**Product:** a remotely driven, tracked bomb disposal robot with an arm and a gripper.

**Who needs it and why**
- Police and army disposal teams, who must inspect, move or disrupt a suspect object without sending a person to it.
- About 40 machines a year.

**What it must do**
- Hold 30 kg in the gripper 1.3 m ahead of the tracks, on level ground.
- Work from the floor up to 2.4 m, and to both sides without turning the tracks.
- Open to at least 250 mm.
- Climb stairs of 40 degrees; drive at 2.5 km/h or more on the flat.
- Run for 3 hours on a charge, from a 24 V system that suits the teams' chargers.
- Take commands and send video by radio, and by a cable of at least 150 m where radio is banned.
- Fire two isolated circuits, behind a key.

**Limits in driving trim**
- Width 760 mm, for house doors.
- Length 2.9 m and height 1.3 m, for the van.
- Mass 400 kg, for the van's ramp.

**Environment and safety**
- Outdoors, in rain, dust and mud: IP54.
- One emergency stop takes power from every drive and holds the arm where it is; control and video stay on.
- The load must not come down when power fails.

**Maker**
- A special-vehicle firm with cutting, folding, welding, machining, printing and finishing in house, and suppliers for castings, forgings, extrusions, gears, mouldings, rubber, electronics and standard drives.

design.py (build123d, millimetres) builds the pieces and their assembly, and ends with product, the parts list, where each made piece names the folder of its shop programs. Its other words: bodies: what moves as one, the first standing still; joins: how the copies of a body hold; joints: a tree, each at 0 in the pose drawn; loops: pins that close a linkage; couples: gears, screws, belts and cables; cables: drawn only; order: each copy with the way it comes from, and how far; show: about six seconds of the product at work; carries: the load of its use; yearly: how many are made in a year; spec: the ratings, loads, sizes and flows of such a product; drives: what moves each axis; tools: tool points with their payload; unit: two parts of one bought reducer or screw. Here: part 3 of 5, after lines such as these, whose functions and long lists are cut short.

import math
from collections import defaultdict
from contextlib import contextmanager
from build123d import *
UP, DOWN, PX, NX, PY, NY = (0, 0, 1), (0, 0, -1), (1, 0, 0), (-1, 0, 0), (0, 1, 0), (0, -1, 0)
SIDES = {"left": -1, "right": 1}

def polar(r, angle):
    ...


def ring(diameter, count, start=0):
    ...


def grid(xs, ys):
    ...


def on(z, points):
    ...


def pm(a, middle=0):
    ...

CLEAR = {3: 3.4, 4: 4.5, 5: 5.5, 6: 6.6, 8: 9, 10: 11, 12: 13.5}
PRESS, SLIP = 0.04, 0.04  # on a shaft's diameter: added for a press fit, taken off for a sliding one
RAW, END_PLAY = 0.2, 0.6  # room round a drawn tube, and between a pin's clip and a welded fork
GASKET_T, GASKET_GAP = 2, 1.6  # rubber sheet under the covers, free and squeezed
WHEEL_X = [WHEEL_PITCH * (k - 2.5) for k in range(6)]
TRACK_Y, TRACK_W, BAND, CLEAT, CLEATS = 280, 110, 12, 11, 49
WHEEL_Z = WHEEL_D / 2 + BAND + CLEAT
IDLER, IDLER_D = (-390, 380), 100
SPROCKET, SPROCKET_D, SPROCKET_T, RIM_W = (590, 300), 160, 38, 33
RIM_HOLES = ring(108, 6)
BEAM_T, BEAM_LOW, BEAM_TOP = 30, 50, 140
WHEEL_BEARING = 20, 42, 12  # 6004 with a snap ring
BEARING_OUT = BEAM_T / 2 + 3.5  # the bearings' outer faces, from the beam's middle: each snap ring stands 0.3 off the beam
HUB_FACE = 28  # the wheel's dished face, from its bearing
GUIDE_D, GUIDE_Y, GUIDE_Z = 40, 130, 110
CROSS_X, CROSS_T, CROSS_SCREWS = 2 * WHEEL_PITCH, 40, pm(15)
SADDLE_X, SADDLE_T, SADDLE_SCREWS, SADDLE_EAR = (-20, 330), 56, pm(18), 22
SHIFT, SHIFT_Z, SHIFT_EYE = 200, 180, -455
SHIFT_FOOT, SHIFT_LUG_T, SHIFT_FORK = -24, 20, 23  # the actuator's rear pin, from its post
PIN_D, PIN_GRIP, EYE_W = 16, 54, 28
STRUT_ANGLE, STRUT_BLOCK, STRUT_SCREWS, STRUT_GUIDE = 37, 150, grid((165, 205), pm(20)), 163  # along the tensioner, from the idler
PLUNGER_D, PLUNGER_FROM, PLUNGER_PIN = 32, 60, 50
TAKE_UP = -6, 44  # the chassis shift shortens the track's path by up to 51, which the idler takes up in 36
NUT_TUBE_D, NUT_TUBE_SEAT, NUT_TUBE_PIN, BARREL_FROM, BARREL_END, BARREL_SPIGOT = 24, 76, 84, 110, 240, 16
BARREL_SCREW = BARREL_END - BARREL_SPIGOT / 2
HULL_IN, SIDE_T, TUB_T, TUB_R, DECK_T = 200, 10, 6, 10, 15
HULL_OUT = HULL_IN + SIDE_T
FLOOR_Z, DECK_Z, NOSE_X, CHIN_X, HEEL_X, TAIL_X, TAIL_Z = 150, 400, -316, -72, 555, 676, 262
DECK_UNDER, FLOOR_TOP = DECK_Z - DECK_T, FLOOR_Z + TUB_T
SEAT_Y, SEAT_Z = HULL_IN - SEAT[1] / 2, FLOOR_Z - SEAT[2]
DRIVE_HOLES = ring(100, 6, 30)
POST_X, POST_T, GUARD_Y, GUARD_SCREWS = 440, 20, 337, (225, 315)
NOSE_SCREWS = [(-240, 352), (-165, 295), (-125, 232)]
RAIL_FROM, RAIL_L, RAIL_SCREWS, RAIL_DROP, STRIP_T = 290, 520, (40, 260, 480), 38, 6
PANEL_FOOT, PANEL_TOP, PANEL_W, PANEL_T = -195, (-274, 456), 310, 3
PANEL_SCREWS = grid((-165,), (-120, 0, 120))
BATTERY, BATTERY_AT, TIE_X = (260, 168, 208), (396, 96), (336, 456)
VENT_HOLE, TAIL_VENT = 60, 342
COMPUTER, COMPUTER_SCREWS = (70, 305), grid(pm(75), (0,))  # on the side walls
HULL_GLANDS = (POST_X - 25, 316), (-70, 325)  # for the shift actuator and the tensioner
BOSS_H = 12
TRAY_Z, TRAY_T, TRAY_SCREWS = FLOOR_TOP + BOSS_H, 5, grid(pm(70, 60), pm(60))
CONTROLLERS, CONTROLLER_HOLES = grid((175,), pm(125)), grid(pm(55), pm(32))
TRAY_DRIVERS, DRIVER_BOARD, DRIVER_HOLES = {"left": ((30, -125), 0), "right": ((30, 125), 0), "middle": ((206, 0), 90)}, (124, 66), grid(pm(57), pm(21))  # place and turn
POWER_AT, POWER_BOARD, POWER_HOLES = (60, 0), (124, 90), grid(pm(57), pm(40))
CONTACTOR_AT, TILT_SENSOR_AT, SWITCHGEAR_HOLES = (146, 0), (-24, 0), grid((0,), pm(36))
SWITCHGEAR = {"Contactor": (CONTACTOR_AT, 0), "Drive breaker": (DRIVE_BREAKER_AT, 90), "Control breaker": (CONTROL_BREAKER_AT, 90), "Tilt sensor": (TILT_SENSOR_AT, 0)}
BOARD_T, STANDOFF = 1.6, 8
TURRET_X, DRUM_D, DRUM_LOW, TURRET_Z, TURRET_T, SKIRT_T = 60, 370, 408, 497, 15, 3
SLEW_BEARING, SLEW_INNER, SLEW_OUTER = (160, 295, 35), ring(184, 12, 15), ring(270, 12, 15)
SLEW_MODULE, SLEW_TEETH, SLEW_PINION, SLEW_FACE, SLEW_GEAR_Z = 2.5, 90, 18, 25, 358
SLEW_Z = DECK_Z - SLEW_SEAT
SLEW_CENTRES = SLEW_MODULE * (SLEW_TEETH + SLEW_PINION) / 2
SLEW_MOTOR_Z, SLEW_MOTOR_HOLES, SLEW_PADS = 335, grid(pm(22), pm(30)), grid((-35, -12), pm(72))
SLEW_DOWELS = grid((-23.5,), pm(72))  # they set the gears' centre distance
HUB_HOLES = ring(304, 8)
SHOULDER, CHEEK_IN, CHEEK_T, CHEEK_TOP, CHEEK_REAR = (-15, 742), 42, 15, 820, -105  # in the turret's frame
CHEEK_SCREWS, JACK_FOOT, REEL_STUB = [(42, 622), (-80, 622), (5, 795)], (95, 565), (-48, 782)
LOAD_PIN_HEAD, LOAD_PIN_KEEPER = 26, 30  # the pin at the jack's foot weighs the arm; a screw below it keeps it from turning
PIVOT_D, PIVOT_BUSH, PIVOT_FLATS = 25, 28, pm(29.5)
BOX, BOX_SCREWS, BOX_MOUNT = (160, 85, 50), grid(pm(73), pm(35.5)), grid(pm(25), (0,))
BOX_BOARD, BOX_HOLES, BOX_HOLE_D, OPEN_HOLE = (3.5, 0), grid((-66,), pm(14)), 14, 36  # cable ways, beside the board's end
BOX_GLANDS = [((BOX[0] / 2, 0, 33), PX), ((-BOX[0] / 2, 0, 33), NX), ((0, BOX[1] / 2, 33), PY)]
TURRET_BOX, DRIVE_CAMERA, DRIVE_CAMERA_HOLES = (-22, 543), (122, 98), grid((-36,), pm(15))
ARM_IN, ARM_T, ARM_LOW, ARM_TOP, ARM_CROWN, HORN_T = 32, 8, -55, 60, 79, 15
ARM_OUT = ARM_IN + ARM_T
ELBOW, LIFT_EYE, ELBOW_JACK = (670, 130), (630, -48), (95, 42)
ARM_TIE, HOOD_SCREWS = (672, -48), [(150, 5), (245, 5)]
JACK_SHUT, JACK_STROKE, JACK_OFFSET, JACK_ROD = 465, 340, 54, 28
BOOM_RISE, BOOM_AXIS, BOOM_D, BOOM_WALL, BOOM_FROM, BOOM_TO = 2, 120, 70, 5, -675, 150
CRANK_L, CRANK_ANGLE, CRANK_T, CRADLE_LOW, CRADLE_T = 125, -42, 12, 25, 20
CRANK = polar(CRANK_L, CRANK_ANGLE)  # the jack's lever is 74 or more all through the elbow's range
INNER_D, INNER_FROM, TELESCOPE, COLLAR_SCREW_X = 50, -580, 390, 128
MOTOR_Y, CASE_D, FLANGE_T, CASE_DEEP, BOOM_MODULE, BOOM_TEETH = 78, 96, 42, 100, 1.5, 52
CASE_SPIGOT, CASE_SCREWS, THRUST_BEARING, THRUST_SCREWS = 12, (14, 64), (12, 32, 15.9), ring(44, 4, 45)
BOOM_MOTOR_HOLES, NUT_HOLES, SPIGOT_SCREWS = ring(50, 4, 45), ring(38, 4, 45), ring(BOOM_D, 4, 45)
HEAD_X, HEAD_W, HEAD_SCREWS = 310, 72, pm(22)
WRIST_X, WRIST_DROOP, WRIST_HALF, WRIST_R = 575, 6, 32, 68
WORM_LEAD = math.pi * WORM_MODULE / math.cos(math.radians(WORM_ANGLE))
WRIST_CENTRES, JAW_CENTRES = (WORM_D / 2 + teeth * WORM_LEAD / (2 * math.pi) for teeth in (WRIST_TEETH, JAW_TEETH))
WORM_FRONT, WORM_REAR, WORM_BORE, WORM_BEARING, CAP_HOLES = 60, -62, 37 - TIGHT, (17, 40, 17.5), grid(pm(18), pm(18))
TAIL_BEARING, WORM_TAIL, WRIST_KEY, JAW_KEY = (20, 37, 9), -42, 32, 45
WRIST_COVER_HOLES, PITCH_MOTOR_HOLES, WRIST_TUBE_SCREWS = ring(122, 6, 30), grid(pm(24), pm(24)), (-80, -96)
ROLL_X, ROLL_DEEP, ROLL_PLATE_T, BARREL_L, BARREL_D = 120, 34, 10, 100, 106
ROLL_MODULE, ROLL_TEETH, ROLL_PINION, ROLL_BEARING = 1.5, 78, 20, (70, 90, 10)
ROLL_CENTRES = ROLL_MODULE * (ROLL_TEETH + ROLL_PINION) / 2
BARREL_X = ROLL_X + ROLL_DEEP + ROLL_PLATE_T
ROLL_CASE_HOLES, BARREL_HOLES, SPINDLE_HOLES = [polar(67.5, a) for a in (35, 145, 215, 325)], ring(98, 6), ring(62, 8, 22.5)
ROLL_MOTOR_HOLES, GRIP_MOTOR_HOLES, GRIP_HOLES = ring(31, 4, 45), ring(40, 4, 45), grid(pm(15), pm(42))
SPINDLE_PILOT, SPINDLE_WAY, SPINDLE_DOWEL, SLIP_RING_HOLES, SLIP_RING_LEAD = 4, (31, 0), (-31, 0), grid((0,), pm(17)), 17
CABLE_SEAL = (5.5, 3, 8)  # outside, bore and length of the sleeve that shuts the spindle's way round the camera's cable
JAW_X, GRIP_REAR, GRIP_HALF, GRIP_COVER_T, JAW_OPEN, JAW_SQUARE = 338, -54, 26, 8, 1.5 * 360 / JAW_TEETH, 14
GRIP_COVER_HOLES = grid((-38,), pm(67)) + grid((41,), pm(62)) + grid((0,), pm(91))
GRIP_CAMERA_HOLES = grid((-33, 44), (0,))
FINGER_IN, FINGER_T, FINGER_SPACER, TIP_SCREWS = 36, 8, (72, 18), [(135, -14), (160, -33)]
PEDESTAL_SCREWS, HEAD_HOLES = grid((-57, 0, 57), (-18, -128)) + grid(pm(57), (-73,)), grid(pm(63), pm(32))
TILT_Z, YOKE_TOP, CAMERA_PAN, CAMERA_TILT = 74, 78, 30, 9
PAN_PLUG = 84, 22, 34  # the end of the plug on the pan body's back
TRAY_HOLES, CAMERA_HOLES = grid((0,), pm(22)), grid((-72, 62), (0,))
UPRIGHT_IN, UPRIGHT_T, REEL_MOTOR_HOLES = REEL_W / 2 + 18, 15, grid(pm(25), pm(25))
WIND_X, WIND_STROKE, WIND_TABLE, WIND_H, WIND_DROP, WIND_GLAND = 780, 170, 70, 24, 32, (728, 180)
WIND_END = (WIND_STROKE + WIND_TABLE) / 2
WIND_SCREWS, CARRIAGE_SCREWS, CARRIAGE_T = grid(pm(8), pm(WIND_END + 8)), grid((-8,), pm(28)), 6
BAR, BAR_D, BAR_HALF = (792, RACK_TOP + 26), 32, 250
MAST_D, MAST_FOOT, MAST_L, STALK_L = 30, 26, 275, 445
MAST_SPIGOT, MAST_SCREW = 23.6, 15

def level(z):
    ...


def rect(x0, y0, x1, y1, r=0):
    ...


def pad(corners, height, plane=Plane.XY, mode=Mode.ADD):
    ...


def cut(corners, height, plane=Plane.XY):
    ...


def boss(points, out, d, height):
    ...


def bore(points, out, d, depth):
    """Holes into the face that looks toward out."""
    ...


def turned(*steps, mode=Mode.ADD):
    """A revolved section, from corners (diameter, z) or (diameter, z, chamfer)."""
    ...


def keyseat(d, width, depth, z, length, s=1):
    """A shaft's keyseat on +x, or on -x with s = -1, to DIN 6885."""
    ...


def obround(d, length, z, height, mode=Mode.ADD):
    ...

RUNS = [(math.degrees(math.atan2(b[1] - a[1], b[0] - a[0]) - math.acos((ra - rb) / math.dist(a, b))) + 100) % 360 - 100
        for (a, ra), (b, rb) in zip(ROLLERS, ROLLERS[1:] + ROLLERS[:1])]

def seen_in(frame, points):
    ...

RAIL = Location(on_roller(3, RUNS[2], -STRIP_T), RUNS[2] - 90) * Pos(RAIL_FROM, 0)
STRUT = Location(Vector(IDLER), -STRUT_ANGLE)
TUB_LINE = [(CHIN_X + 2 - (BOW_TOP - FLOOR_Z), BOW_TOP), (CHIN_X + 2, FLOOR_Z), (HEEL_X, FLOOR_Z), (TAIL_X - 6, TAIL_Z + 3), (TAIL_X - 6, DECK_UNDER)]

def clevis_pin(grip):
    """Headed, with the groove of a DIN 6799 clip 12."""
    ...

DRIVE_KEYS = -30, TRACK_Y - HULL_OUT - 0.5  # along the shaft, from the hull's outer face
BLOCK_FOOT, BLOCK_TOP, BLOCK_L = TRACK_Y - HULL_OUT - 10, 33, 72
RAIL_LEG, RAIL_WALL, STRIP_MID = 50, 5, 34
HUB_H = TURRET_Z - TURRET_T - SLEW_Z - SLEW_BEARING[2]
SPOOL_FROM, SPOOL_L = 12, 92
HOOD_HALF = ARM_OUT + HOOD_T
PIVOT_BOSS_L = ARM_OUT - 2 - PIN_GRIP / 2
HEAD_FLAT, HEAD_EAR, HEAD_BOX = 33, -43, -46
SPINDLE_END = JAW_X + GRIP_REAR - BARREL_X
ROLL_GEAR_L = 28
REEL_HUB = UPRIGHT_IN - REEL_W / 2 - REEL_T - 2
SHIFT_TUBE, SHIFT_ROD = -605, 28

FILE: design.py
def make_shift_housing():
    with BuildPart() as housing:
        pad([(-50, -18), (SHIFT_FOOT + 18, -18, 17), (SHIFT_FOOT + 18, 18, 17), (-50, 18)], PIN_GRIP, Plane.XZ.offset(-PIN_GRIP / 2))
        cut(rect(-46, -20, 0, 20), SHIFT_FORK, Plane.XZ.offset(-SHIFT_FORK / 2))
        bore([(SHIFT_FOOT, PIN_GRIP / 2, 0)], PY, PIN_D + 0.05, PIN_GRIP)
        pad(rect(-50, 30, -8, 78, 3), 66, Plane.XZ.offset(-33))  # terminal box
        pad(rect(-165, -22, -46, 98, 8), 72, Plane.XZ.offset(-36))
        pad(rect(-160, -17, -51, 70, 6), 75, Plane.XZ.offset(-37.5))  # gear covers
        pad(rect(SHIFT_TUBE + 5, 0, SHIFT_TUBE + 19, 35, 3), 14, Plane.XZ.offset(-7))  # the ear of the wiper's clamp
        for s in SIDES.values():  # screw heads
            boss([(x, s * 37.5, z) for x, z in grid((-151, -60), (-8, 61))], (0, s, 0), 8, 2.5)
            boss([(-27, s * 33, z) for z in (40, 68)], (0, s, 0), 8, 2.5)
            boss([(SHIFT_TUBE + 12, s * 7, 29)], (0, s, 0), 8, 4)
        boss([(-160, 0, 0)], NX, 42, -SHIFT_TUBE - 160)
        boss([(SHIFT_TUBE, 0, 0)], PX, 47, 22)
        bore([(SHIFT_TUBE, 0, 0)], NX, SHIFT_ROD + 0.2, 15)
        bore([(SHIFT_TUBE + 15, 0, 0)], NX, 35, SHIFT + 15)
        bore([(-300, 0, 98)], NX, 60, 254)
    return housing.part


def make_shift_motor():
    with BuildPart() as motor:
        boss([(-46, 0, 98)], NX, 60, 194)
        boss([(-240, 0, 98)], NX, 50, 28)
        pad(rect(-300, 74, -268, 122, 8), 48, Plane.XZ.offset(-24))  # brake and potentiometer
    return motor.part


def make_shift_rod():
    with BuildPart() as rod:
        eye = SHIFT_EYE - POST_X
        boss([(SHIFT_TUBE + 30, 0, 0)], NX, SHIFT_ROD, SHIFT_TUBE - eye)
        boss([(SHIFT_TUBE + 30, 0, 0)], NX, 34.8, 15)
        pad([(eye - 16, -16, 15), (eye + 38, -16, 3), (eye + 38, 16, 3), (eye - 16, 16, 15)], PIN_GRIP, Plane.XZ.offset(-PIN_GRIP / 2))
        cut(rect(eye - 20, -20, eye + 19.1, 20), BEAM_T + 1, Plane.XZ.offset(-BEAM_T / 2 - 0.5))
        bore([(eye, PIN_GRIP / 2, 0)], PY, PIN_D + 0.05, PIN_GRIP)
    return rod.part


def keyed_shaft(d, width, proud, z0, z1):
    boss([(0, 0, z0)], UP, d, z1 - z0)
    pad(rect(0, -width / 2, d / 2 + proud, width / 2), z1 - z0 - 2, level(z0 + 1))


def make_slew_gearmotor():
    with BuildPart() as unit:
        pad(rect(-52, -42, 30, 42, 10), 70, level(-70))
        boss([(0, 0, 0)], UP, 40 - SLIP, 5)
        boss([(-24, 42, -36)], PY, 63, 122)
        bore([(0, 0, 5)], UP, 25.2, 40)
        bore([(0, 0, -25)], UP, 32.2, 10)
        bore(on(0, SLEW_MOTOR_HOLES), UP, 6, 14)
    return unit.part


def make_slew_output():
    with BuildPart() as shaft:
        seat = SLEW_GEAR_Z - SLEW_MOTOR_Z
        turned((0, -34.9), (32, -34.9), (32, -25.1), (25, -25.1), (25, seat), (0, seat))
        keyed_shaft(18 - SLIP, 6, 2.5, seat, seat + SLEW_FACE)
    return shaft.part


def make_load_pin():
    with BuildPart() as pin:
        clevis_pin(PIN_GRIP)
        boss([(0, 0, 0)], UP, 22, LOAD_PIN_HEAD)  # amplifier
        pad(rect(0, -7, LOAD_PIN_KEEPER + 7, 7, 3), 3)  # keeper
        bore([(LOAD_PIN_KEEPER, 0, 3)], UP, CLEAR[5], 3)
    return pin.part


# The arm's jack: rear pin on y through the origin, rod along z, motor at -x
JACK_GEAR, JACK_TUBE = (26, 86), JACK_SHUT - 35

def jack_eye(z, to):
    with BuildSketch(Plane.XZ.offset(-EYE_W / 2)) as eye:
        with Locations((0, z)):
            Circle(18)
        with Locations((0, (z + to) / 2)):
            Rectangle(EYE_W, abs(to - z))
    extrude(eye.sketch, EYE_W)
    bore([(0, EYE_W / 2, z)], PY, PIN_D + 0.05, EYE_W)


def make_jack_eye():
    with BuildPart() as eye:
        jack_eye(0, JACK_GEAR[0])
    return eye.part


def make_jack_housing():
    with BuildPart() as housing:
        obround(54, -JACK_OFFSET, JACK_GEAR[0], JACK_GEAR[1] - JACK_GEAR[0])
        turned((0, JACK_GEAR[1]), (46, JACK_GEAR[1]), (46, JACK_TUBE - 18), (50, JACK_TUBE - 18), (50, JACK_TUBE, 2), (0, JACK_TUBE))
        bore([(0, 0, JACK_TUBE)], UP, JACK_ROD + 0.2, 15)
        bore([(0, 0, JACK_TUBE - 15)], UP, 38, JACK_STROKE + 15)
    return housing.part


def make_jack_motor():
    with BuildPart() as motor:
        boss([(-JACK_OFFSET, 0, JACK_GEAR[1])], UP, 52, 120)
        boss([(-JACK_OFFSET, 0, JACK_GEAR[1] + 120)], UP, 46, 32)  # brake
    return motor.part


def make_jack_rod():
    with BuildPart() as rod:
        low = JACK_TUBE - 30 - JACK_STROKE
        turned((0, low), (37.8, low), (37.8, low + 15), (JACK_ROD, low + 15), (JACK_ROD, JACK_SHUT - 25), (0, JACK_SHUT - 25))
        jack_eye(JACK_SHUT, JACK_SHUT - 25)
    return rod.part


def gearmotor(d, gear, length, spigot, shaft):
    """Face on z = 0, body below: gearbox, motor and encoder, with the room of its output shaft."""
    turned((0, -length), (d - 8, -length, 1.5), (d - 8, 14 - length), (d - 2, 14 - length), (d - 2, -gear), (d, -gear), (d, 0), (spigot, 0), (spigot, 2), (0, 2))
    bore([(0, 0, 2)], UP, shaft + 0.2, 18)
    bore([(0, 0, -10)], UP, shaft + 4.2, 6)


def output_stub(d, to):
    turned((0, -15.9), (d + 4, -15.9), (d + 4, -10.1), (d, -10.1), (d, to), (0, to))


def make_boom_gearmotor():
    with BuildPart() as unit:
        gearmotor(82, 70, 235, 35.9, 18)
        bore(on(0, BOOM_MOTOR_HOLES), UP, 5, 12)
    return unit.part


def make_boom_output():
    with BuildPart() as shaft:
        output_stub(18, FLANGE_T)
        keyed_shaft(12 - SLIP, 4, 1.5, FLANGE_T, FLANGE_T + 20)
    return shaft.part


SCREW_SEAT = BOOM_FROM - FLANGE_T  # the rear face of the lead screw's bearing


def make_lead_screw():
    with BuildPart() as screw:
        end = INNER_FROM + TELESCOPE + 25 - SCREW_SEAT
        turned((0, -32), (10, -32, 1), (10, -19), (12, -19), (12, THRUST_BEARING[2]), (16, THRUST_BEARING[2]), (16, end, 2), (0, end))
        keyseat(12, 4, 2.5, -10, 16)
    return screw.part


def make_lead_nut():
    with BuildPart() as nut:
        turned((16.1, -8), (48, -8), (48, 0), (27.9, 0), (27.9, 30, 1), (16.1, 30))
        bore(on(0, NUT_HOLES), UP, CLEAR[5], 8)
    return nut.part


def make_pitch_gearmotor():
    with BuildPart() as unit:
        pad(rect(-30, -30, 30, 30, 5), 8, level(-8))
        gearmotor(52, 45, 125, 36.9, 20)
        bore(on(0, PITCH_MOTOR_HOLES), UP, CLEAR[5], 8)
    return unit.part


def make_grip_gearmotor():
    with BuildPart() as unit:
        gearmotor(52, 48, 128, 25.9, 20)  # with its brake
        bore(on(0, GRIP_MOTOR_HOLES), UP, 5, 9.5)
        bore([(0, 0, -128)], DOWN, 6, 9)
    return unit.part


def make_worm_output():
    with BuildPart() as shaft:
        output_stub(20, 19.5)
        cut(rect(-5.05, -5.05, 5.05, 5.05), 14, level(6))
    return shaft.part


def make_roll_gearmotor():
    with BuildPart() as unit:
        gearmotor(40, 42, 94, 21.9, 14)
        bore(on(0, ROLL_MOTOR_HOLES), UP, 3, 8)
    return unit.part


def make_roll_output():
    with BuildPart() as shaft:
        seat = ROLL_GEAR_L - 14
        output_stub(14, seat)
        keyed_shaft(10 - SLIP, 3, 1.2, seat, ROLL_GEAR_L)
    return shaft.part


def make_slip_ring_stator():
    with BuildPart() as stator:
        turned((24.2, 0), (46, 0), (46, 13, 1), (24.2, 13), (24.2, 9), (28.2, 9), (28.2, 4), (24.2, 4))
        bore(on(0, SLIP_RING_HOLES), DOWN, 4, 8)
    return stator.part


def make_slip_ring_rotor():
    with BuildPart() as rotor:
        turned((11, 0.5), (24, 0.5), (24, 4.1), (28, 4.1), (28, 8.9), (24, 8.9), (24, 18), (6.2, 18), (6.2, 9), (11, 9))
    return rotor.part


def make_firing_unit():
    with BuildPart() as unit:
        pad(rect(-55, -33, 75, 40, 4), 68)
        pad(rect(-HEAD_W / 2, -54, HEAD_W / 2, -30, 3), 8)
        pad(rect(-57, -35, 77, 42, 3), 2, level(68))  # lid
        boss([(-55, 20, 22)], NX, 18, 12)  # socket
        boss([(x, -33, 45) for x in (-8, 10, 40, 58)], NY, 10, 5)  # two pairs of terminals
        boss([(-36, -33, 45)], NY, 20, 4)  # arming key
        bore(on(8, grid(HEAD_SCREWS, (HEAD_EAR,))), UP, CLEAR[6], 8)
    return unit.part


def make_gripper_camera():  # it rolls with the jaws and looks between the fingers
    with BuildPart() as camera:
        pad(rect(-39, -12, 50, 12, 4), 4)
        pad(rect(-26, -17, 36, 17, 4), 36)
        boss([(36, 0, 23)], PX, 24, 3)  # ring lamp
        bore([(39, 0, 23)], PX, 14, 2)  # lens
        bore(on(4, GRIP_CAMERA_HOLES), UP, CLEAR[4], 4)
    return camera.part


def make_drive_camera():
    with BuildPart() as camera:
        pad(rect(-44, -24, 0, 24, 3), 5)
        pad(rect(-26, -24, 10, 24, 5), 45)
        pad(rect(-26, -26, 36, 26, 4), 58, level(42))
        boss([(36, 0, 70)], PX, 36, 8)
        bore(on(5, DRIVE_CAMERA_HOLES), UP, CLEAR[5], 5)
    return camera.part


def make_pan_base():
    with BuildPart() as base:
        pad(rect(-70, -39, 70, 39, 6), 6)
        turned((0, 6), (72, 6), (72, 18, 1), (30, 18), (30, 26), (36, 26), (36, 32), (0, 32))
        bore([(0, 0, 32)], UP, 14, 32)
        bore(on(6, HEAD_HOLES), UP, CLEAR[5], 6)
    return base.part


def make_pan_body():
    with BuildPart() as body:
        pad([(-40, 18.2, 6), (52, 18.2, 6), (56, TILT_Z + 42, 14), (-44, TILT_Z + 42, 22)], 78, Plane.XZ.offset(-39))
        turned((0, 18), (30.2, 18), (30.2, 25.9), (36.2, 25.9), (36.2, 32.1), (0, 32.1), mode=Mode.SUBTRACT)
        boss([(50, *PAN_PLUG[1:])], PX, 24, 14)  # socket and plug
        boss([(50, *PAN_PLUG[1:])], PX, 17, PAN_PLUG[0] - 50)
        for s in SIDES.values():
            bore([(0, s * 39, TILT_Z)], (0, s, 0), 20.1, 12)
            with BuildSketch(Plane((0, s * 39, TILT_Z), z_dir=(0, s, 0))):  # the seam of the tilt gear's cover
                Circle(39)
                Circle(37.5, mode=Mode.SUBTRACT)
            extrude(amount=-1, mode=Mode.SUBTRACT)
    return body.part


def make_tilt_yoke():
    with BuildPart() as yoke:
        for s in SIDES.values():
            pad([(-26, -24, 22), (26, -24, 22), (42, 35, 30), (56, YOKE_TOP), (-56, YOKE_TOP), (-42, 35, 30)], 5, Plane((0, 2.5 + s * 41.7, 0), x_dir=PX, z_dir=NY))
            pad([(-17, -17, 15), (17, -17, 15), (46, YOKE_TOP - 8), (-46, YOKE_TOP - 8)], 3, Plane((0, 1.5 + s * 45.7, 0), x_dir=PX, z_dir=NY))  # raised rib
            boss([(0, s * 27.2, 0)], (0, s, 0), 20, 20)
            boss([(0, s * 47.2, 0)], (0, s, 0), 30, 1.5)  # hub
            boss([(x, s * 48.7, z) for x, z in ring(18, 3, 90)], (0, s, 0), 5.5, 1.5)  # screw heads
        pad(rect(-50, -44, 50, 44), 8, level(YOKE_TOP - 8))
        bore(on(YOKE_TOP, TRAY_HOLES), UP, 6, 8)
    return yoke.part


def make_zoom_camera():
    with BuildPart() as camera:
        section = Plane((0, 0, 0), x_dir=PY, z_dir=PX)
        pad(rect(-32, 5, 32, 68, 8), 165, section.offset(-90))
        pad(rect(-35, 4, 35, 72, 9), 88, section.offset(-66))  # sleeve
        pad(rect(-34, 3, 34, 70, 9), 38, section.offset(-106))  # hood
        cut(rect(-29, 8, 29, 65, 6), 16, section.offset(-106))
        boss([(-28, -34, 44)], NY, 40, 6)  # knob
        boss([(-28, -34, 44)], NY, 28, 14)
        boss([(x, -35, 15) for x in pm(8, -28)], NY, 7, 2)  # screw heads
        boss([(75, 0, 35)], PX, 26, 75)  # plug
        boss(on(0, CAMERA_HOLES), UP, 22, 6)
        bore(on(0, CAMERA_HOLES), DOWN, 6, 12)
    return camera.part


def make_reel_gearmotor():
    with BuildPart() as unit:
        pad(rect(-32, -32, 32, 32, 4), 6, level(-6))
        turned((0, 0), (50, 0), (50, -52, 4), (0, -52))
        boss([(0, 0, -30)], PX, 40, 115)
        bore([(0, 0, 0)], UP, 20.2, 16)
        bore([(0, 0, -10)], UP, 24.2, 6)
        bore(on(0, REEL_MOTOR_HOLES), UP, CLEAR[5], 6)
    return unit.part


def make_rotary_joint():
    with BuildPart() as unit:
        pad(rect(-32, -32, 32, 32, 4), 6, level(-6))
        turned((0, 0), (40, 0), (40, -34, 3), (24, -34), (24, -58, 3), (0, -58))
        boss([(0, 0, -46)], PX, 22, 55)  # elbow plug
        bore([(0, 0, 0)], UP, 20.2, 16)
        bore([(0, 0, -10)], UP, 24.2, 6)
        bore(on(0, REEL_MOTOR_HOLES), UP, CLEAR[5], 6)
    return unit.part


def make_reel_shaft():
    with BuildPart() as shaft:
        seat = UPRIGHT_T + 2
        output_stub(20, seat)
        keyed_shaft(11.98, 4, 1.5, seat, seat + REEL_HUB + 4)
    return shaft.part


def make_wind_slide():  # z = 0 is the face under the deck
    with BuildPart() as slide:
        pad(rect(-15, -WIND_END - 16, 15, WIND_END + 16), WIND_H, level(-WIND_H))
        for s in SIDES.values():  # the rail's grooves; their ends stop the table
            cut(rect(s * 8, -WIND_END, s * 16, WIND_END), 6, level(-16))
        boss([(0, WIND_END + 16, -17)], PY, 32, 65)  # motor
        bore(on(0, WIND_SCREWS), UP, CLEAR[5], WIND_H)
    return slide.part


def make_wind_table():
    with BuildPart() as table:
        section = Plane.XZ.offset(-WIND_TABLE / 2)
        pad(rect(-19, -WIND_DROP, 19, -11, 2), WIND_TABLE, section)
        cut(rect(-15.1, -WIND_H - 0.1, 15.1, -15.9), WIND_TABLE, section)
        cut(rect(-8.1, -16, 8.1, 0), WIND_TABLE, section)
        bore(on(-WIND_DROP, CARRIAGE_SCREWS), DOWN, 5, 7)
    return table.part


def make_whip_aerial():
    with BuildPart() as aerial:
        turned((0, -30), (MAST_SPIGOT, -30, 1), (MAST_SPIGOT, 0), (44, 0), (44, 10, 2), (17, 10), (17, 75), (14, 80), (13, 280), (9, 290), (8, 345, 2), (0, 345))
        bore(AERIAL_HOLE, PY, 5, 12)
    return aerial.part


AERIAL_HOLE = [(0, MAST_SPIGOT / 2, -MAST_SCREW)]


def make_video_aerial():
    with BuildPart() as aerial:
        turned((0, -30), (MAST_SPIGOT, -30, 1), (MAST_SPIGOT, 0), (MAST_D, 0), (MAST_D, 20), (20, 24), (20, 232), (32, 232, 2), (32, 250), (108, 250, 3), (108, 262), (102, 264), (102, 362, 4), (0, 362))
        bore(AERIAL_HOLE, PY, 5, 12)
    return aerial.part


LAMP_LEAN, LAMP_NECK = 38, 45
LAMP_HOLE = [(x, MAST_SPIGOT / 2, z) for x, z in [polar(LAMP_NECK + MAST_SCREW, LAMP_LEAN - 90)]]


def make_tube_plug():
    with BuildPart() as plug:
        d = BAR_D - 8 + 2 * PRESS
        turned((18, -12), (d, -12, 1), (d, 0), (BAR_D, 0), (BAR_D, 4, 2), (0, 4), (0, 1), (18, 1))
    return plug.part


def make_grommet(hole, wall, way):
    with BuildPart() as grommet:
        waist, lip = hole + min(1.4, 0.06 * hole), hole + min(3, 0.13 * hole)
        turned((0, -wall - 2), (lip, -wall - 2, 1.2), (lip, -wall), (waist, -wall), (waist, 0), (hole + 5, 0), (hole + 5, 2, 0.8), (0, 2))
        bore([(0, 0, 2)], UP, way, wall + 4)
    return grommet.part


def make_lamp():
    with BuildPart() as lamp:
        turned((0, -25), (42, -25, 6), (78, 20), (92, 23), (92, 38, 3), (80, 38), (80, 35), (0, 35))
        with Locations(Rot(0, -LAMP_LEAN, 0)):
            with Locations((0, 0, -LAMP_NECK)):
                Cylinder(MAST_SPIGOT / 2, 60)
                Cylinder(MAST_D / 2, 35, align=(Align.CENTER, Align.CENTER, Align.MIN))
        bore(LAMP_HOLE, PY, 5, 12)
    return lamp.part


# ---------------------------------------------------------------- where each copy goes, and in what order

PLACES, BODIES, JOINS, JOINTS, STEPS = defaultdict(list), defaultdict(list), [], [], [[]]
BODIES["hull"] = []
FLIP, SQUEEZED = Rot(180, 0, 0), Pos(0, 0, (GASKET_GAP - GASKET_T) / 2)


def point(frame, *at):
    return [round(v, 3) for v in (frame * Pos(*at)).position]


def way(frame, direction):
    return [round(v, 6) for v in (frame * Pos(*direction)).position - frame.position]


def facing(at, out, x=None):
    return Plane(at, x_dir=x, z_dir=out).location


def side(y):
    """For pieces drawn in the side view: x and z lie in the piece's XY, and its thickness runs toward -y."""
    return facing((0, y, 0), NY, PX)


def beside(inner, thickness, s):
    return side(inner + thickness if s > 0 else -inner)


def outward(x, y, z, s, turn=0):
    a, b = polar(1, turn)
    return facing((x, s * y, z), (0, s, 0), (a, 0, b))


def copy(piece, place, body):
    PLACES[piece].append(place)
    BODIES[body].append(name := f"{piece}-{len(PLACES[piece])}")
    return name


def together(parts, frame, direction=UP, travel=60, **how):
    """One step for copies (piece, place, body) that come from one direction of frame, or by a path of their own."""
    names = [copy(*part) for part in parts]
    straight = {} if how.keys() & {"path", "in_place"} else {"from": way(frame, direction), "travel": travel}
    STEPS[-1].append({"put": names, **straight, **how})
    return names


def put(piece, place, body, direction=UP, travel=60, **how):
    return together([(piece, place, body)], place, direction, travel, **how)[0]


def screws(piece, frame, points, out, body, then=()):
    """then: the further moves of a screw that has no straight way in."""
    size = piece.rpartition("x")[2]
    travel = (int(size) if size.isdigit() else 40) + 2
    how = {"path": [way(frame, Vector(out) * travel), *then]} if then else {}
    return together([(piece, frame * facing(p, out), body) for p in points], frame, out, travel, **how)


def bearing(size, place, fixed, turning, direction=UP):
    return together([(f"Bearing {size} outer ring", place, fixed), (f"Bearing {size} inner ring", place, turning)], place, direction)


def join(kind, first, *others):
    JOINS.extend([first, other, kind] for other in others)


def joint(name, kind, fixed, frame, axis, moves=None, **more):
    JOINTS.append({"name": name, "type": kind, "on": fixed, "moves": moves or name, "at": point(frame, 0, 0, 0), "axis": way(frame, axis), **more})


@contextmanager
def bench(name, **how):
    """What is put inside is built aside, and comes in as one."""
    STEPS.append([])
    yield
    steps = STEPS.pop()
    STEPS[-1] += [{"group": name, "steps": steps}, {"put": ["@" + name], **how}]


def coming(frame, direction, travel):
    return {"from": way(frame, direction), "travel": travel}


def clevis(piece, place, grip, body):
    put(piece, place * Pos(0, 0, grip / 2), body, travel=grip + 8)
    put("Pin clip", place * Pos(0, 0, -grip / 2 - END_PLAY - 1.35), body, NX, 25)


def board(piece, frame, holes, body):
    screws("Standoff", frame, on(0, holes), UP, body)
    put(piece, frame * Pos(0, 0, STANDOFF), body)
    screws("Screw M3x6", frame, on(STANDOFF + BOARD_T, holes), UP, body)


def junction_box(place, body):
    with bench(f"{body} box", **coming(place, UP, 60)):
        join("press", put("Junction box", place, body), *screws("Box grommet", place, on(8, BOX_HOLES), UP, body))
    screws("Button screw M6x20", place, on(8, BOX_MOUNT), UP, body)
    board("Driver board", place * Pos(*BOX_BOARD, 8), DRIVER_HOLES, body)
    for at, out in BOX_GLANDS:
        screws("Gland", place, [at], out, body)
    put("Box gasket", place * Pos(0, 0, BOX[2]) * SQUEEZED, body)
    put("Box lid", place * Pos(0, 0, BOX[2] + GASKET_GAP), body)
    screws("Button screw M4x10", place, on(BOX[2] + GASKET_GAP + 3, BOX_SCREWS), UP, body)


def pivot_boss(link, inner, s, turn):
    """A boss on a link's pivot, whose set screw points forward, or with turn = 180 to the rear."""
    return link * outward(0, inner, 0, s, turn)


def pivot_pin(link, inner, turn, body):
    put("Pivot pin", link * side(0) * Rot(0, 0, turn), body, travel=120)
    for s in SIDES.values():
        hub = pivot_boss(link, inner, s, turn)
        screws("Set screw M6x8", hub, [((PIVOT_D - SLIP) / 2 - 1 + 8, 0, PIVOT_BOSS_L / 2)], PX, body, [way(hub, (100, 0, 0))])


def twin_wheel(piece, axle, carrier, fixed, body):
    """A live axle in two bearings, with a disc on each end."""
    seat = Pos(0, 0, BEARING_OUT - WHEEL_BEARING[2])
    near = bearing(6004, axle * seat, fixed, body)
    shaft = put("Axle", axle, body, DOWN)
    far = bearing(6004, axle * FLIP * seat, fixed, body)
    join("press", carrier, near[0], far[0])
    join("press", shaft, near[1], far[1])
    for end in (axle, axle * FLIP):
        put(piece, end * Pos(0, 0, BEARING_OUT), body)
        screws("Wheel bolt", end, [(0, 0, BEARING_OUT + HUB_FACE)], UP, body)
    joint(body, "hinge", fixed, Pos(axle.position), NY)


WORLD = Location()
TURRET = Pos(TURRET_X, 0, 0) * Rot(0, 0, 180)
ARM = TURRET * Pos(SHOULDER[0], 0, SHOULDER[1])
BOOM = ARM * Pos(ELBOW[0], 0, ELBOW[1]) * Rot(0, -BOOM_RISE, 0)
WRIST = BOOM * Pos(WRIST_X, 0, BOOM_AXIS)
HAND = WRIST * Rot(0, WRIST_DROOP, 0)
ALONG = facing((0, 0, 0), PX, PY)  # for round pieces of the boom: z forward, y up
TUBE = BOOM * Pos(0, 0, BOOM_AXIS) * ALONG
LOWER_BOX = TURRET * outward(TURRET_BOX[0], CHEEK_IN + CHEEK_T, TURRET_BOX[1], 1, 180)
UPPER_BOX = TUBE * facing((HEAD_FLAT, HEAD_BOX, HEAD_X), PX, UP)
SLEW_DRIVE = Pos(TURRET_X - SLEW_CENTRES, 0, SLEW_MOTOR_Z)
GRIP_CAMERA = HAND * Pos(JAW_X, 0, 0) * FLIP * side(0) * Pos(0, 0, GRIP_HALF + GRIP_COVER_T)
FIRING_UNIT = BOOM * Pos(HEAD_X, 0, BOOM_AXIS + HEAD_FLAT)


def wall_frame(s):
    return outward(COMPUTER[0], -HULL_IN, COMPUTER[1], -s)


def weld_hull():
    tub = put("Hull tub", side(0), "hull")
    studs = TRAY_SCREWS + grid(TIE_X, (0,))
    join("weld", tub, *together([("Tray boss", Pos(x, y, FLOOR_TOP), "hull") for x, y in studs], WORLD, travel=300))
    walls = [put("Hull side", beside(HULL_IN, SIDE_T, s), "hull", (0, 0, -s)) for s in SIDES.values()]
    join("weld", tub, *walls, put("Battery frame", Pos(BATTERY_AT[0], 0, FLOOR_TOP), "hull", travel=300))
    for wall, s in zip(walls, SIDES.values()):
        join("weld", wall, *together([("Tray boss", wall_frame(s) * Pos(*at), "hull") for at in COMPUTER_SCREWS], wall_frame(s), travel=30))
        for x in SADDLE_X:
            join("weld", put("Saddle seat", Pos(x, s * SEAT_Y, FLOOR_Z) * FLIP, "hull"), tub, wall)
    join("weld", put("Deck", Pos(0, 0, DECK_UNDER), "hull"), tub, *walls)
    for wall, s in zip(walls, SIDES.values()):
        post = put("Drive post", facing((POST_X + POST_T * (s < 0), 0, 0), (s, 0, 0), (0, s, 0)), "hull", PX)
        join("weld", post, wall, put("Shift lug", Pos(POST_X, s * TRACK_Y, SHIFT_Z) * side(SHIFT_LUG_T / 2), "hull", NX))
    join("glue", tub, *screws("Breather", WORLD, [(TUB_LINE[-1][0], 0, TAIL_VENT)], PX, "hull"))


def fit_undercarriage():
    for k, x in enumerate(SADDLE_X):
        for n, dowel in enumerate(screws("Dowel 8x24", WORLD, on(SEAT_Z + 12, grid((x,), pm(SEAT_Y))), DOWN, "hull")):
            join("press", f"Saddle seat-{2 * n + k + 1}", dowel)
        saddle = facing((x - SADDLE_T / 2, 0, GUIDE_Z), PX, PY)
        with bench(f"saddle {k + 1}", **coming(WORLD, DOWN, 100)):
            name = put("Saddle", saddle, "hull")
            for z, out in ((SADDLE_T, UP), (0, DOWN)):
                join("press", name, *screws("Bush 40", saddle, on(z, grid(pm(GUIDE_Y), (0,))), out, "hull"))
        screws("Screw M10x40", Pos(x, 0, 0), on(SEAT_Z - SADDLE_EAR, grid(SADDLE_SCREWS, pm(SEAT_Y))), DOWN, "hull")
    together([("Guide shaft", facing((0, y, GUIDE_Z), PX), "undercarriage") for y in pm(GUIDE_Y)], WORLD, PX, 1100)
    for s in SIDES.values():
        member = facing((s * (CROSS_X + CROSS_T / 2), 0, GUIDE_Z), (-s, 0, 0), PY)
        put("Cross member", member, "undercarriage", DOWN, 30)
        screws("Screw M12x50", member, on(0, grid(pm(GUIDE_Y), (0,))), DOWN, "undercarriage")
    joint("chassis shift", "slide", "hull", Pos(0, 0, GUIDE_Z), PX, "undercarriage", range=[0, SHIFT])
    for hand, s in SIDES.items():
        with bench(f"{hand} beam", **coming(WORLD, (0, s, 0), 150)):
            beam = put("Wheel beam", side(s * TRACK_Y + BEAM_T / 2), "undercarriage")
            for k, x in enumerate(WHEEL_X):
                twin_wheel("Road wheel", outward(x, TRACK_Y, WHEEL_Z, s), beam, "undercarriage", f"{hand} wheel {k + 1}")
        screws("Screw M10x50", WORLD, [(x, s * (TRACK_Y + BEAM_T / 2), GUIDE_Z + z) for x in pm(CROSS_X) for z in CROSS_SCREWS], (0, s, 0), "undercarriage")
        actuator = Pos(POST_X, s * TRACK_Y, SHIFT_Z)
        case, rod = f"{hand} shift actuator", f"{hand} shift rod"
        together([("Shift actuator housing", actuator, case), ("Shift actuator motor", actuator, case), ("Shift actuator rod", actuator, rod)], actuator, travel=260)
        clevis("Clevis pin", outward(POST_X + SHIFT_FOOT, TRACK_Y, SHIFT_Z, s, 90), PIN_GRIP, "hull")
        clevis("Clevis pin", outward(SHIFT_EYE, TRACK_Y, SHIFT_Z, s, -90), PIN_GRIP, "undercarriage")
        joint(case, "hinge", "hull", actuator * Pos(SHIFT_FOOT, 0, 0), PY)
        joint(rod, "slide", case, actuator, PX, range=[0, SHIFT])
        LOOPS.append({"between": [rod, "undercarriage"], "at": [SHIFT_EYE, s * TRACK_Y, SHIFT_Z], "axis": [0, 1, 0]})


def fit_hull_inside():
    with bench("slew drive", path=[[0, 0, -25], [520, 0, 0], [0, 0, 200]]):
        pinion = SLEW_DRIVE * Rot(0, 0, 180 / SLEW_PINION)
        _, shaft = together([("Slew gearmotor", SLEW_DRIVE, "hull"), ("Slew gearmotor shaft", pinion, "slew pinion")], WORLD)
        join("press", put("Slew bracket", SLEW_DRIVE, "hull"), *screws("Dowel 5x24", SLEW_DRIVE, on(DECK_UNDER - SLEW_MOTOR_Z - 12, SLEW_DOWELS), UP, "hull"))
        screws("Screw M6x25", SLEW_DRIVE, on(12, SLEW_MOTOR_HOLES), UP, "hull")
        join("glue", shaft, put("Slew pinion", pinion * Pos(0, 0, SLEW_GEAR_Z - SLEW_MOTOR_Z), "slew pinion"))  # pinions are keyed, and glued with retaining compound
    screws("Button screw M8x30", SLEW_DRIVE, on(DECK_Z - SLEW_MOTOR_Z, SLEW_PADS), UP, "hull")
    joint("slew pinion", "hinge", "hull", SLEW_DRIVE, UP)
    top = Pos(0, 0, TRAY_Z + TRAY_T)
    with bench("electronics", path=[[0, 0, 12], [312, 0, 0], [0, 0, 260]]):
        put("Tray", Pos(0, 0, TRAY_Z), "hull")
        for at, turn in TRAY_DRIVERS.values():
            board("Driver board", top * Pos(*at) * Rot(0, 0, turn), DRIVER_HOLES, "hull")
        board("Power board", top * Pos(*POWER_AT), POWER_HOLES, "hull")
        for piece, at, turn, holes in [("Traction controller", p, 0, CONTROLLER_HOLES) for p in CONTROLLERS] + [(name, *where, SWITCHGEAR_HOLES) for name, where in SWITCHGEAR.items()]:
            place = top * Pos(*at) * Rot(0, 0, turn)
            put(piece, place, "hull")
            screws("Button screw M4x10", place, on(4, holes), UP, "hull")
    screws("Screw M6x12", top, on(0, TRAY_SCREWS), UP, "hull")
    for unit, s in zip(("Computer", "Fibre converter"), SIDES.values()):
        put(unit, wall_frame(s) * Pos(0, 0, BOSS_H), "hull", path=[[0, -s * 10, 0], [300, 0, 0], [0, 0, 200]])
        screws("Screw M6x12", wall_frame(s), on(BOSS_H + 4, COMPUTER_SCREWS), UP, "hull", [[0, -s * 50, 0], [300, 0, 0], [0, 0, 200]])


def strut_frame(s):
    """z runs along the tensioner's plunger from the idler, and x points outward."""
    return side(s * TRACK_Y) * STRUT * facing((0, 0, 0), PX, (0, 0, -s))


def fit_track(hand, s):
    out, sprocket = (0, s, 0), f"{hand} sprocket"
    still, turning = (outward(SPROCKET[0], HULL_OUT, SPROCKET[1], s, a) for a in (0, RUNS[1]))
    together([("Drive gearbox", still, "hull"), ("Drive motor", outward(SPROCKET[0], HULL_OUT, SPROCKET[1], s, 90), "hull"), ("Drive brake", still, "hull"), ("Drive output", turning, sprocket)], still,
             path=[[-140, 0, 0], [0, -s * 60, 0], [0, 0, 200]])
    key = lambda z: turning * facing((11, 0, z), PX, UP)
    with bench(f"{hand} drive housing", **coming(WORLD, out, 60)):
        housing = put("Drive housing", still, "hull")
        inner = bearing(6006, still * Pos(0, 0, -5), "hull", sprocket, DOWN)
        shaft = put("Drive shaft", turning, sprocket, DOWN, 100)
        put("Drive sleeve", still * Pos(0, 0, 8), sprocket, travel=80)
        outer = bearing(6006, still * Pos(0, 0, 25), "hull", sprocket)
        put("Drive sleeve", still * Pos(0, 0, 38), sprocket)
        join("press", housing, inner[0], outer[0], put("Seal 38", still * Pos(0, 0, 40), "hull"))
        join("press", shaft, inner[1], outer[1])
        together([("Key 8x7", key(z), sprocket) for z in DRIVE_KEYS], turning, PX, 10)
    screws("Screw M8x35", still, on(10, DRIVE_HOLES), UP, "hull")
    middle = turning * Pos(0, 0, TRACK_Y - HULL_OUT)
    with bench(sprocket, **coming(WORLD, out, 100)):
        put("Sprocket", middle * FLIP * Pos(0, 0, -SPROCKET_T / 2), sprocket)
        for end in (middle, middle * FLIP):
            put("Sprocket rim", end * Pos(0, 0, SPROCKET_T / 2), sprocket)
            screws("Screw M6x20", end, on(SPROCKET_T / 2 + 6, RIM_HOLES), UP, sprocket)
    put("Washer 12", middle * Pos(0, 0, SPROCKET_T / 2), sprocket)
    screws("Screw M12x30", middle, [(0, 0, SPROCKET_T / 2 + 8)], UP, sprocket)
    joint(f"{hand} track", "hinge", "hull", Pos(middle.position), NY, sprocket)

    plunger, strut = f"{hand} tensioner", strut_frame(s)
    with bench(plunger, path=[[0, s * 15, 0], way(strut, (0, 0, -260))]):
        block = put("Tensioner block", strut * Pos(0, 0, STRUT_BLOCK), "hull", PX)
        join("press", block, put("Tensioner barrel", strut, "hull", DOWN, 110))
        with bench(f"{hand} plunger", **coming(strut, UP, 210)):
            rod = put("Tensioner plunger", strut, plunger)
            nut, _ = together([("Tensioner nut", strut, plunger), ("Tensioner actuator", strut * Rot(0, 0, 90 * s), "hull")], strut, UP, 150)
            join("press", put("Spring pin", strut * facing((0, -BEAM_T / 2, NUT_TUBE_PIN), PY), plunger, travel=35), rod, nut)
        for across in (-1, 1):
            screws("Button screw M6x16", strut, [(across * (24 + PRESS), 0, BARREL_SCREW)], (across, 0, 0), "hull")
        screws("Dog screw", strut, [(NUT_TUBE_D / 2 + 25.5, 0, STRUT_GUIDE)], PX, "hull")
        put("Nose plate", beside(HULL_OUT, 10, s), "hull", (0, 0, s))
        screws("Screw M10x30", strut, [(-BLOCK_FOOT - 10, y, z) for z, y in STRUT_SCREWS], NX, "hull")
        head = put("Idler head", side(s * TRACK_Y + BEAM_T / 2) * STRUT, plunger, NX, 120)
        join("press", head, rod, put("Spring pin", strut * facing((-BEAM_T / 2, 0, PLUNGER_PIN), PX), plunger, travel=35))
        twin_wheel("Idler wheel", outward(IDLER[0], TRACK_Y, IDLER[1], s), head, plunger, f"{hand} idler")
    screws("Screw M10x20", WORLD, [(x, s * (HULL_OUT + 10), z) for x, z in NOSE_SCREWS], out, "hull")
    joint(plunger, "slide", "hull", strut, DOWN, range=list(TAKE_UP))

    top = side(s * HULL_OUT) * RAIL
    rail = top * facing((RAIL_L * (s > 0), 0, 0), (-s, 0, 0), (0, 0, -s))
    put("Track rail", rail, "hull", PX)
    screws("Button screw M6x16", rail, [(RAIL_WALL, RAIL_DROP, z) for z in RAIL_SCREWS], PX, "hull")
    strip = rail * facing((STRIP_MID, 0, 0), NY, UP)
    put("Wear strip", strip, "hull")
    screws("Sunk screw M5x12", strip, on(STRIP_T, grid(RAIL_SCREWS, (0,))), UP, "hull")
    with bench(f"{hand} track", in_place="wound"):
        inner = put("Track", side(s * TRACK_Y), "hull")
        cord = put("Track cord", side(s * TRACK_Y), "hull", in_place="wound")
        join("overmould", put("Track tread", side(s * TRACK_Y), "hull", in_place="poured"), inner, cord)
    put("Sprocket guard", beside(GUARD_Y, 3, s), "hull", (0, 0, -s))
    screws("Button screw M8x16", WORLD, [(POST_X + POST_T / 2, s * (GUARD_Y + 3), z) for z in GUARD_SCREWS], out, "hull")
    screws("Gland", WORLD, [(x, s * HULL_OUT, z) for x, z in HULL_GLANDS], out, "hull")

def fit_turret():
    deck = Pos(TURRET_X, 0, SLEW_Z)
    with bench("slewing bearing", **coming(WORLD, UP, 80)):
        together([("Slewing bearing outer ring", deck, "hull"), ("Slewing bearing inner ring", deck, "turret")], deck)
        put("Slew gear", Pos(TURRET_X, 0, SLEW_GEAR_Z), "turret", DOWN)
        screws("Screw M10x55", Pos(TURRET_X, 0, SLEW_GEAR_Z), on(0, SLEW_INNER[::2]), DOWN, "turret")
    screws("Screw M10x35", deck, on(SLEW_BEARING[2] - 10.8, SLEW_OUTER), UP, "hull")
    hub = deck * Pos(0, 0, SLEW_BEARING[2])
    with bench("turret hub", **coming(WORLD, UP, 40)):
        join("press", put("Turret hub", hub, "turret"), put("V-ring", hub, "turret", DOWN))
    screws("Screw M10x50", hub, on(HUB_H - 12, SLEW_INNER), UP, "turret")
    with bench("pedestal", **coming(WORLD, UP, 120)):
        plate = put("Turret plate", TURRET * Pos(0, 0, TURRET_Z - TURRET_T), "turret")
        join("weld", plate, put("Turret skirt", TURRET * Pos(0, 0, DRUM_LOW), "turret", DOWN))
        join("weld", plate, *[put("Jack lug", TURRET * beside(PIN_GRIP / 2 - CRANK_T, CRANK_T, s), "turret", PY) for s in SIDES.values()])
        cheeks = [put("Cheek", TURRET * beside(CHEEK_IN, CHEEK_T, s), "turret", PY) for s in SIDES.values()]
        join("weld", plate, *cheeks)
        join("weld", put("Cheek web", TURRET * facing((CHEEK_REAR + 4, 0, 0), PX, PY), "turret", DOWN), plate, *cheeks)
        join("weld", cheeks[0], put("Handle", TURRET * facing((CHEEK_REAR, -CHEEK_IN - CHEEK_T / 2, 660), PY, NX), "turret", PX))
        screws("Gland", TURRET, [(0, 0, TURRET_Z - TURRET_T)], DOWN, "turret")
        for cheek, s in zip(cheeks, SIDES.values()):
            join("press", cheek, put("Bush 25", TURRET * outward(SHOULDER[0], -CHEEK_IN, SHOULDER[1], -s), "turret", travel=18))
    screws("Sunk screw M10x30", TURRET, on(TURRET_Z, HUB_HOLES), UP, "turret")
    joint("turret", "hinge", "hull", deck, UP, range=[-205, 205])
    front = side(0) * Location(Vector(PANEL_TOP), math.degrees(math.atan2(PANEL_TOP[1] - DECK_Z, PANEL_TOP[0] - PANEL_FOOT))) * Pos(0, -PANEL_T / 2) * Rot(90, 0, 0)
    with bench("front panel", **coming(WORLD, UP, 100)):
        join("weld", put("Front panel", side(0), "hull"), put("Panel frame", front, "hull", PX, 120))
    screws("Button screw M6x12", WORLD, on(DECK_Z + PANEL_T, PANEL_SCREWS), UP, "hull")


def jack(name, fixed, moved, foot, eye, turn, **how):
    """A jack between two pins; turn sets its motor about the rod."""
    reach = eye.position - foot.position
    axis = facing(foot.position, reach, Vector(PY).cross(reach))
    together([("Jack eye", axis, f"{name} jack"), ("Jack housing", axis * Rot(0, 0, turn), f"{name} jack"), ("Jack motor", axis * Rot(0, 0, turn), f"{name} jack"),
              ("Jack rod", axis * Pos(0, 0, reach.length - JACK_SHUT), f"{name} rod")], axis, **how)
    joint(f"{name} jack", "hinge", fixed, axis, PY)
    joint(f"{name} rod", "slide", f"{name} jack", axis, UP, range=[round(JACK_SHUT - reach.length, 1), round(JACK_SHUT + JACK_STROKE - reach.length, 1)])
    LOOPS.append({"between": [f"{name} rod", moved], "at": point(eye, 0, 0, 0), "axis": [0, 1, 0]})


def fit_upper_arm():
    foot, eye = TURRET * Pos(JACK_FOOT[0], 0, JACK_FOOT[1]), ARM * Pos(LIFT_EYE[0], 0, LIFT_EYE[1])
    jack("shoulder", "turret", "upper arm", foot, eye, -90, path=[[0, 0, 300]])
    pin = foot * outward(0, 0, 0, 1, -90)
    clevis("Load pin", pin, PIN_GRIP, "turret")
    screws("Button screw M5x12", pin, [(LOAD_PIN_KEEPER, 0, PIN_GRIP / 2 + 3)], UP, "turret")
    with bench("upper arm", **coming(ARM, UP, 200)):
        walls = []
        for s in SIDES.values():
            with bench(f"arm wall {len(walls) + 1}", **coming(ARM, (0, s, 0), 60)):
                walls.append(put("Arm side", ARM * beside(ARM_IN, ARM_T, s), "upper arm"))
                join("weld", walls[-1], put("Arm horn", ARM * beside(ARM_OUT, HORN_T, s), "upper arm", (0, 0, -s)),
                     put("Cradle boss", pivot_boss(ARM, ARM_IN - PIVOT_BOSS_L, s, 180), "upper arm", DOWN),
                     *screws("Pin boss", ARM, [(x, s * ARM_IN, z) for x, z in (LIFT_EYE, ELBOW_JACK)], (0, -s, 0), "upper arm"))
        join("weld", put("Arm tie", ARM * outward(ARM_TIE[0], 0, ARM_TIE[1], 1), "upper arm", PY, 160), *walls)
        join("weld", put("Arm floor", ARM * side(0), "upper arm", NY), *walls)
        join("weld", put("Arm roof", ARM * side(0), "upper arm", PY), *walls)
        for k, s in enumerate(SIDES.values()):
            join("press", f"Arm horn-{k + 1}", put("Bush 25", ARM * outward(ELBOW[0], -ARM_OUT, ELBOW[1], -s), "upper arm", travel=18))
    pivot_pin(ARM, ARM_IN - PIVOT_BOSS_L, 180, "upper arm")
    joint("shoulder", "hinge", "turret", ARM, NY, "upper arm", range=[-15, 85])
    clevis("Lift pin", eye * outward(0, 0, 0, 1), 2 * (ARM_OUT + HORN_T), "upper arm")
    foot = ARM * Pos(ELBOW_JACK[0], 0, ELBOW_JACK[1])
    jack("elbow", "upper arm", "boom", foot, BOOM * Pos(CRANK[0], 0, CRANK[1]), 0, path=[way(ARM, (0, 0, 5)), way(ARM, (400, 0, 0)), way(ARM, (0, 0, 220))])  # into the box from its front
    put("Jack pin", foot * side(0), "upper arm", travel=90)
    put("Arm hood", ARM * ALONG, "upper arm", PY, 100)
    for s in SIDES.values():
        screws("Button screw M5x10", ARM, [(x, s * HOOD_HALF, z) for x, z in HOOD_SCREWS], (0, s, 0), "upper arm")
        put("Cheek cover", TURRET * beside(CHEEK_IN + CHEEK_T, 3, s), "turret", (0, 0, -s))
        screws("Button screw M8x16", TURRET, [(x, s * (CHEEK_IN + CHEEK_T + 3), z) for x, z in CHEEK_SCREWS], (0, s, 0), "turret")
    junction_box(LOWER_BOX, "turret")
    camera = TURRET * Pos(*DRIVE_CAMERA, TURRET_Z)
    put("Drive camera", camera, "turret", PY)
    screws("Button screw M5x16", camera, on(5, DRIVE_CAMERA_HOLES), UP, "turret")
    stub = TURRET * outward(REEL_STUB[0], CHEEK_IN + CHEEK_T + 3, REEL_STUB[1], -1)
    with bench("wire reel", **coming(stub, UP, 60)):
        put("Spool axle", stub, "turret")
        spool = put("Wire spool", stub * Pos(0, 0, SPOOL_FROM), "wire reel", DOWN, 110)
        join("linked", spool, put("Firing wire", stub * Pos(0, 0, SPOOL_FROM + 5), "wire reel", in_place="wound"))
        drag = put("Drag washer", stub * Pos(0, 0, SPOOL_FROM - 2.5), "turret", DOWN)  # 3 thick in a gap of 2: the wire doesn't run off by itself
        put("Spool spacer", stub, "turret", DOWN)
    screws("Screw M8x65", stub, [(0, 0, 48)], UP, "turret")
    joint("wire reel", "hinge", "turret", stub, UP, holds_by=[drag, spool])


def worm_drive(worm, housing, fixed, body, turn=0):
    """The worm is screwed in past its wheel; then tail bearing and thrust bearing, each against an anvil on the worm's other end, and the cap. worm's origin is the middle of the mesh."""
    shaft = put("Worm", worm * Rot(0, 0, turn), body, travel=120, lead=round(WORM_LEAD, 4), at=point(worm, 0, 0, 0))
    rings = bearing(6904, worm * Pos(0, 0, WORM_TAIL), fixed, body, DOWN)
    join("press", housing, rings[0])
    join("press", shaft, rings[1])
    rings = bearing(3203, worm * Pos(0, 0, WORM_FRONT - WORM_BEARING[2]), fixed, body)
    join("press", housing, rings[0])
    join("press", shaft, rings[1])
    put("Washer 8", worm * Pos(0, 0, WORM_FRONT), body)
    screws("Button screw M8x16", worm, [(0, 0, WORM_FRONT + 2)], UP, body)
    put("Worm cap", worm * Pos(0, 0, WORM_FRONT), fixed)
    screws("Screw M5x16", worm, on(WORM_FRONT + 6, CAP_HOLES), UP, fixed)
    joint(body, "hinge", fixed, worm, UP)


def build_gripper():
    centre, spindle = HAND * Pos(JAW_X, 0, 0), HAND * Pos(BARREL_X, 0, 0) * ALONG
    worm = centre * facing((0, 0, 0), PX, DOWN)
    case = put("Gripper case", centre * side(GRIP_HALF), "gripper")
    jaws = {name: centre * half * Pos(0, 0, JAW_CENTRES) * Rot(0, -JAW_OPEN, 0) * side(0) for name, half in (("upper jaw", WORLD), ("lower jaw", FLIP))}
    for k, (name, jaw) in enumerate(jaws.items()):
        shaft = jaw * Rot(0, 0, 90 * k)  # a quarter turn sets the lower wheel half a tooth on
        with bench(f"{name} shaft", **coming(shaft, UP, 80)):
            put("Jaw shaft", shaft, name)
            put("Key 6x6", shaft * facing((6.5, 0, 0), PX, UP), name, travel=10)
            put("Jaw wheel", shaft, name, travel=80)
    for k, half in enumerate((centre * side(0), centre * FLIP * side(0))):
        cover = half * Pos(0, 0, GRIP_HALF)
        with bench(f"gripper cover {k + 1}", **coming(cover, UP, 40)):
            join("press", put("Gripper cover", cover, "gripper"), *screws("Bush 20 short", cover, on(0, grid((0,), pm(JAW_CENTRES))), DOWN, "gripper"))
        screws("Sunk screw M5x16", cover, on(GRIP_COVER_T, GRIP_COVER_HOLES), UP, "gripper")
    worm_drive(worm, case, "gripper", "grip worm")
    with bench("spindle", **coming(spindle, DOWN, 40)):
        tube = put("Roll spindle", spindle, "gripper")
        join("press", tube, put("Dowel 3x12", spindle * Pos(*SPINDLE_DOWEL, -SPINDLE_PILOT - 5), "gripper", DOWN, 12))
        join("press", tube, put("Cable seal", spindle * Pos(*SPINDLE_WAY, SPINDLE_END - CABLE_SEAL[2]), "gripper", travel=12))
        motor = worm * Pos(0, 0, WORM_REAR)
        together([("Grip gearmotor", motor, "gripper"), ("Grip gearmotor shaft", motor, "grip worm")], motor, DOWN, 150)
        screws("Sunk screw M5x16", spindle, on(SPINDLE_END, GRIP_MOTOR_HOLES), UP, "gripper")
    screws("Sunk screw M5x25", spindle, on(BARREL_L + 4, GRIP_HOLES), DOWN, "gripper")
    put("Gripper camera", GRIP_CAMERA, "gripper")
    screws("Button screw M4x10", GRIP_CAMERA, on(4, GRIP_CAMERA_HOLES), UP, "gripper")
    for name, jaw in jaws.items():
        for end in (jaw, jaw * FLIP):
            put("Thrust washer", end * Pos(0, 0, GRIP_HALF + GRIP_COVER_T), "gripper")
        put("Finger plate", jaw * Pos(0, 0, FINGER_IN), name)
        put("Finger spacer", jaw * Pos(*FINGER_SPACER), name, DOWN)
        put("Finger tip", jaw, name, DOWN, 80)
        put("Finger plate", jaw * Pos(0, 0, -FINGER_IN - FINGER_T), name, DOWN)
        for z, out in ((FINGER_IN + FINGER_T, UP), (-FINGER_IN - FINGER_T, DOWN)):
            screws("Button screw M6x20", jaw, on(z, [FINGER_SPACER] + TIP_SCREWS), out, name)
            end = jaw * facing((0, 0, z), out)
            put("Washer 8", end, name)
            screws("Button screw M8x16", end, [(0, 0, 2)], UP, name)
    joint("jaws", "hinge", "gripper", jaws["upper jaw"], UP, "upper jaw", range=[0.1 - JAW_OPEN, 50 - JAW_OPEN])
    joint("lower jaw", "hinge", "gripper", jaws["lower jaw"], UP)
    plate, motor = spindle * Pos(0, 0, -ROLL_PLATE_T), spindle * Pos(0, ROLL_CENTRES, 0) * FLIP
    with bench("roll housing", **coming(spindle, DOWN, 130)):
        barrel = put("Roll barrel", spindle, "wrist")
        races = [bearing(6814, spindle, "wrist", "gripper", DOWN)]
        put("Roll spacer", spindle, "gripper", travel=95)
        races.append(bearing(6814, spindle * Pos(0, 0, BARREL_L - ROLL_BEARING[2]), "wrist", "gripper"))
        put("Roll plate", plate, "wrist", DOWN)
        screws("Sunk screw M4x20", plate, on(0, BARREL_HOLES), DOWN, "wrist")
        _, shaft = together([("Roll gearmotor", motor, "wrist"), ("Roll gearmotor shaft", motor, "roll pinion")], motor, DOWN, 120)
        screws("Sunk screw M3x16", plate, on(0, seen_in(Pos(0, ROLL_CENTRES), ROLL_MOTOR_HOLES)), DOWN, "wrist")
        join("glue", shaft, put("Roll pinion", motor * Pos(0, 0, ROLL_GEAR_L - 14), "roll pinion"))
    join("press", barrel, *[outer for outer, _ in races])
    join("press", tube, *[inner for _, inner in races])
    put("Roll gear", spindle * Pos(0, 0, -ROLL_GEAR_L), "gripper", DOWN)
    screws("Screw M4x35", spindle, on(-ROLL_GEAR_L, SPINDLE_HOLES), DOWN, "gripper")
    rings = HAND * Pos(ROLL_X + 10, 0, 0) * ALONG  # the slip ring is fitted and plugged to motor and camera while the gripper is open
    together([("Slip ring stator", rings, "wrist"), ("Slip ring rotor", rings, "gripper")], rings, DOWN, 30)
    screws("Screw M6x16", rings, [(0, 0, 9)], DOWN, "gripper")
    joint("wrist roll", "hinge", "wrist", spindle, UP, "gripper")
    joint("roll pinion", "hinge", "wrist", motor, DOWN)
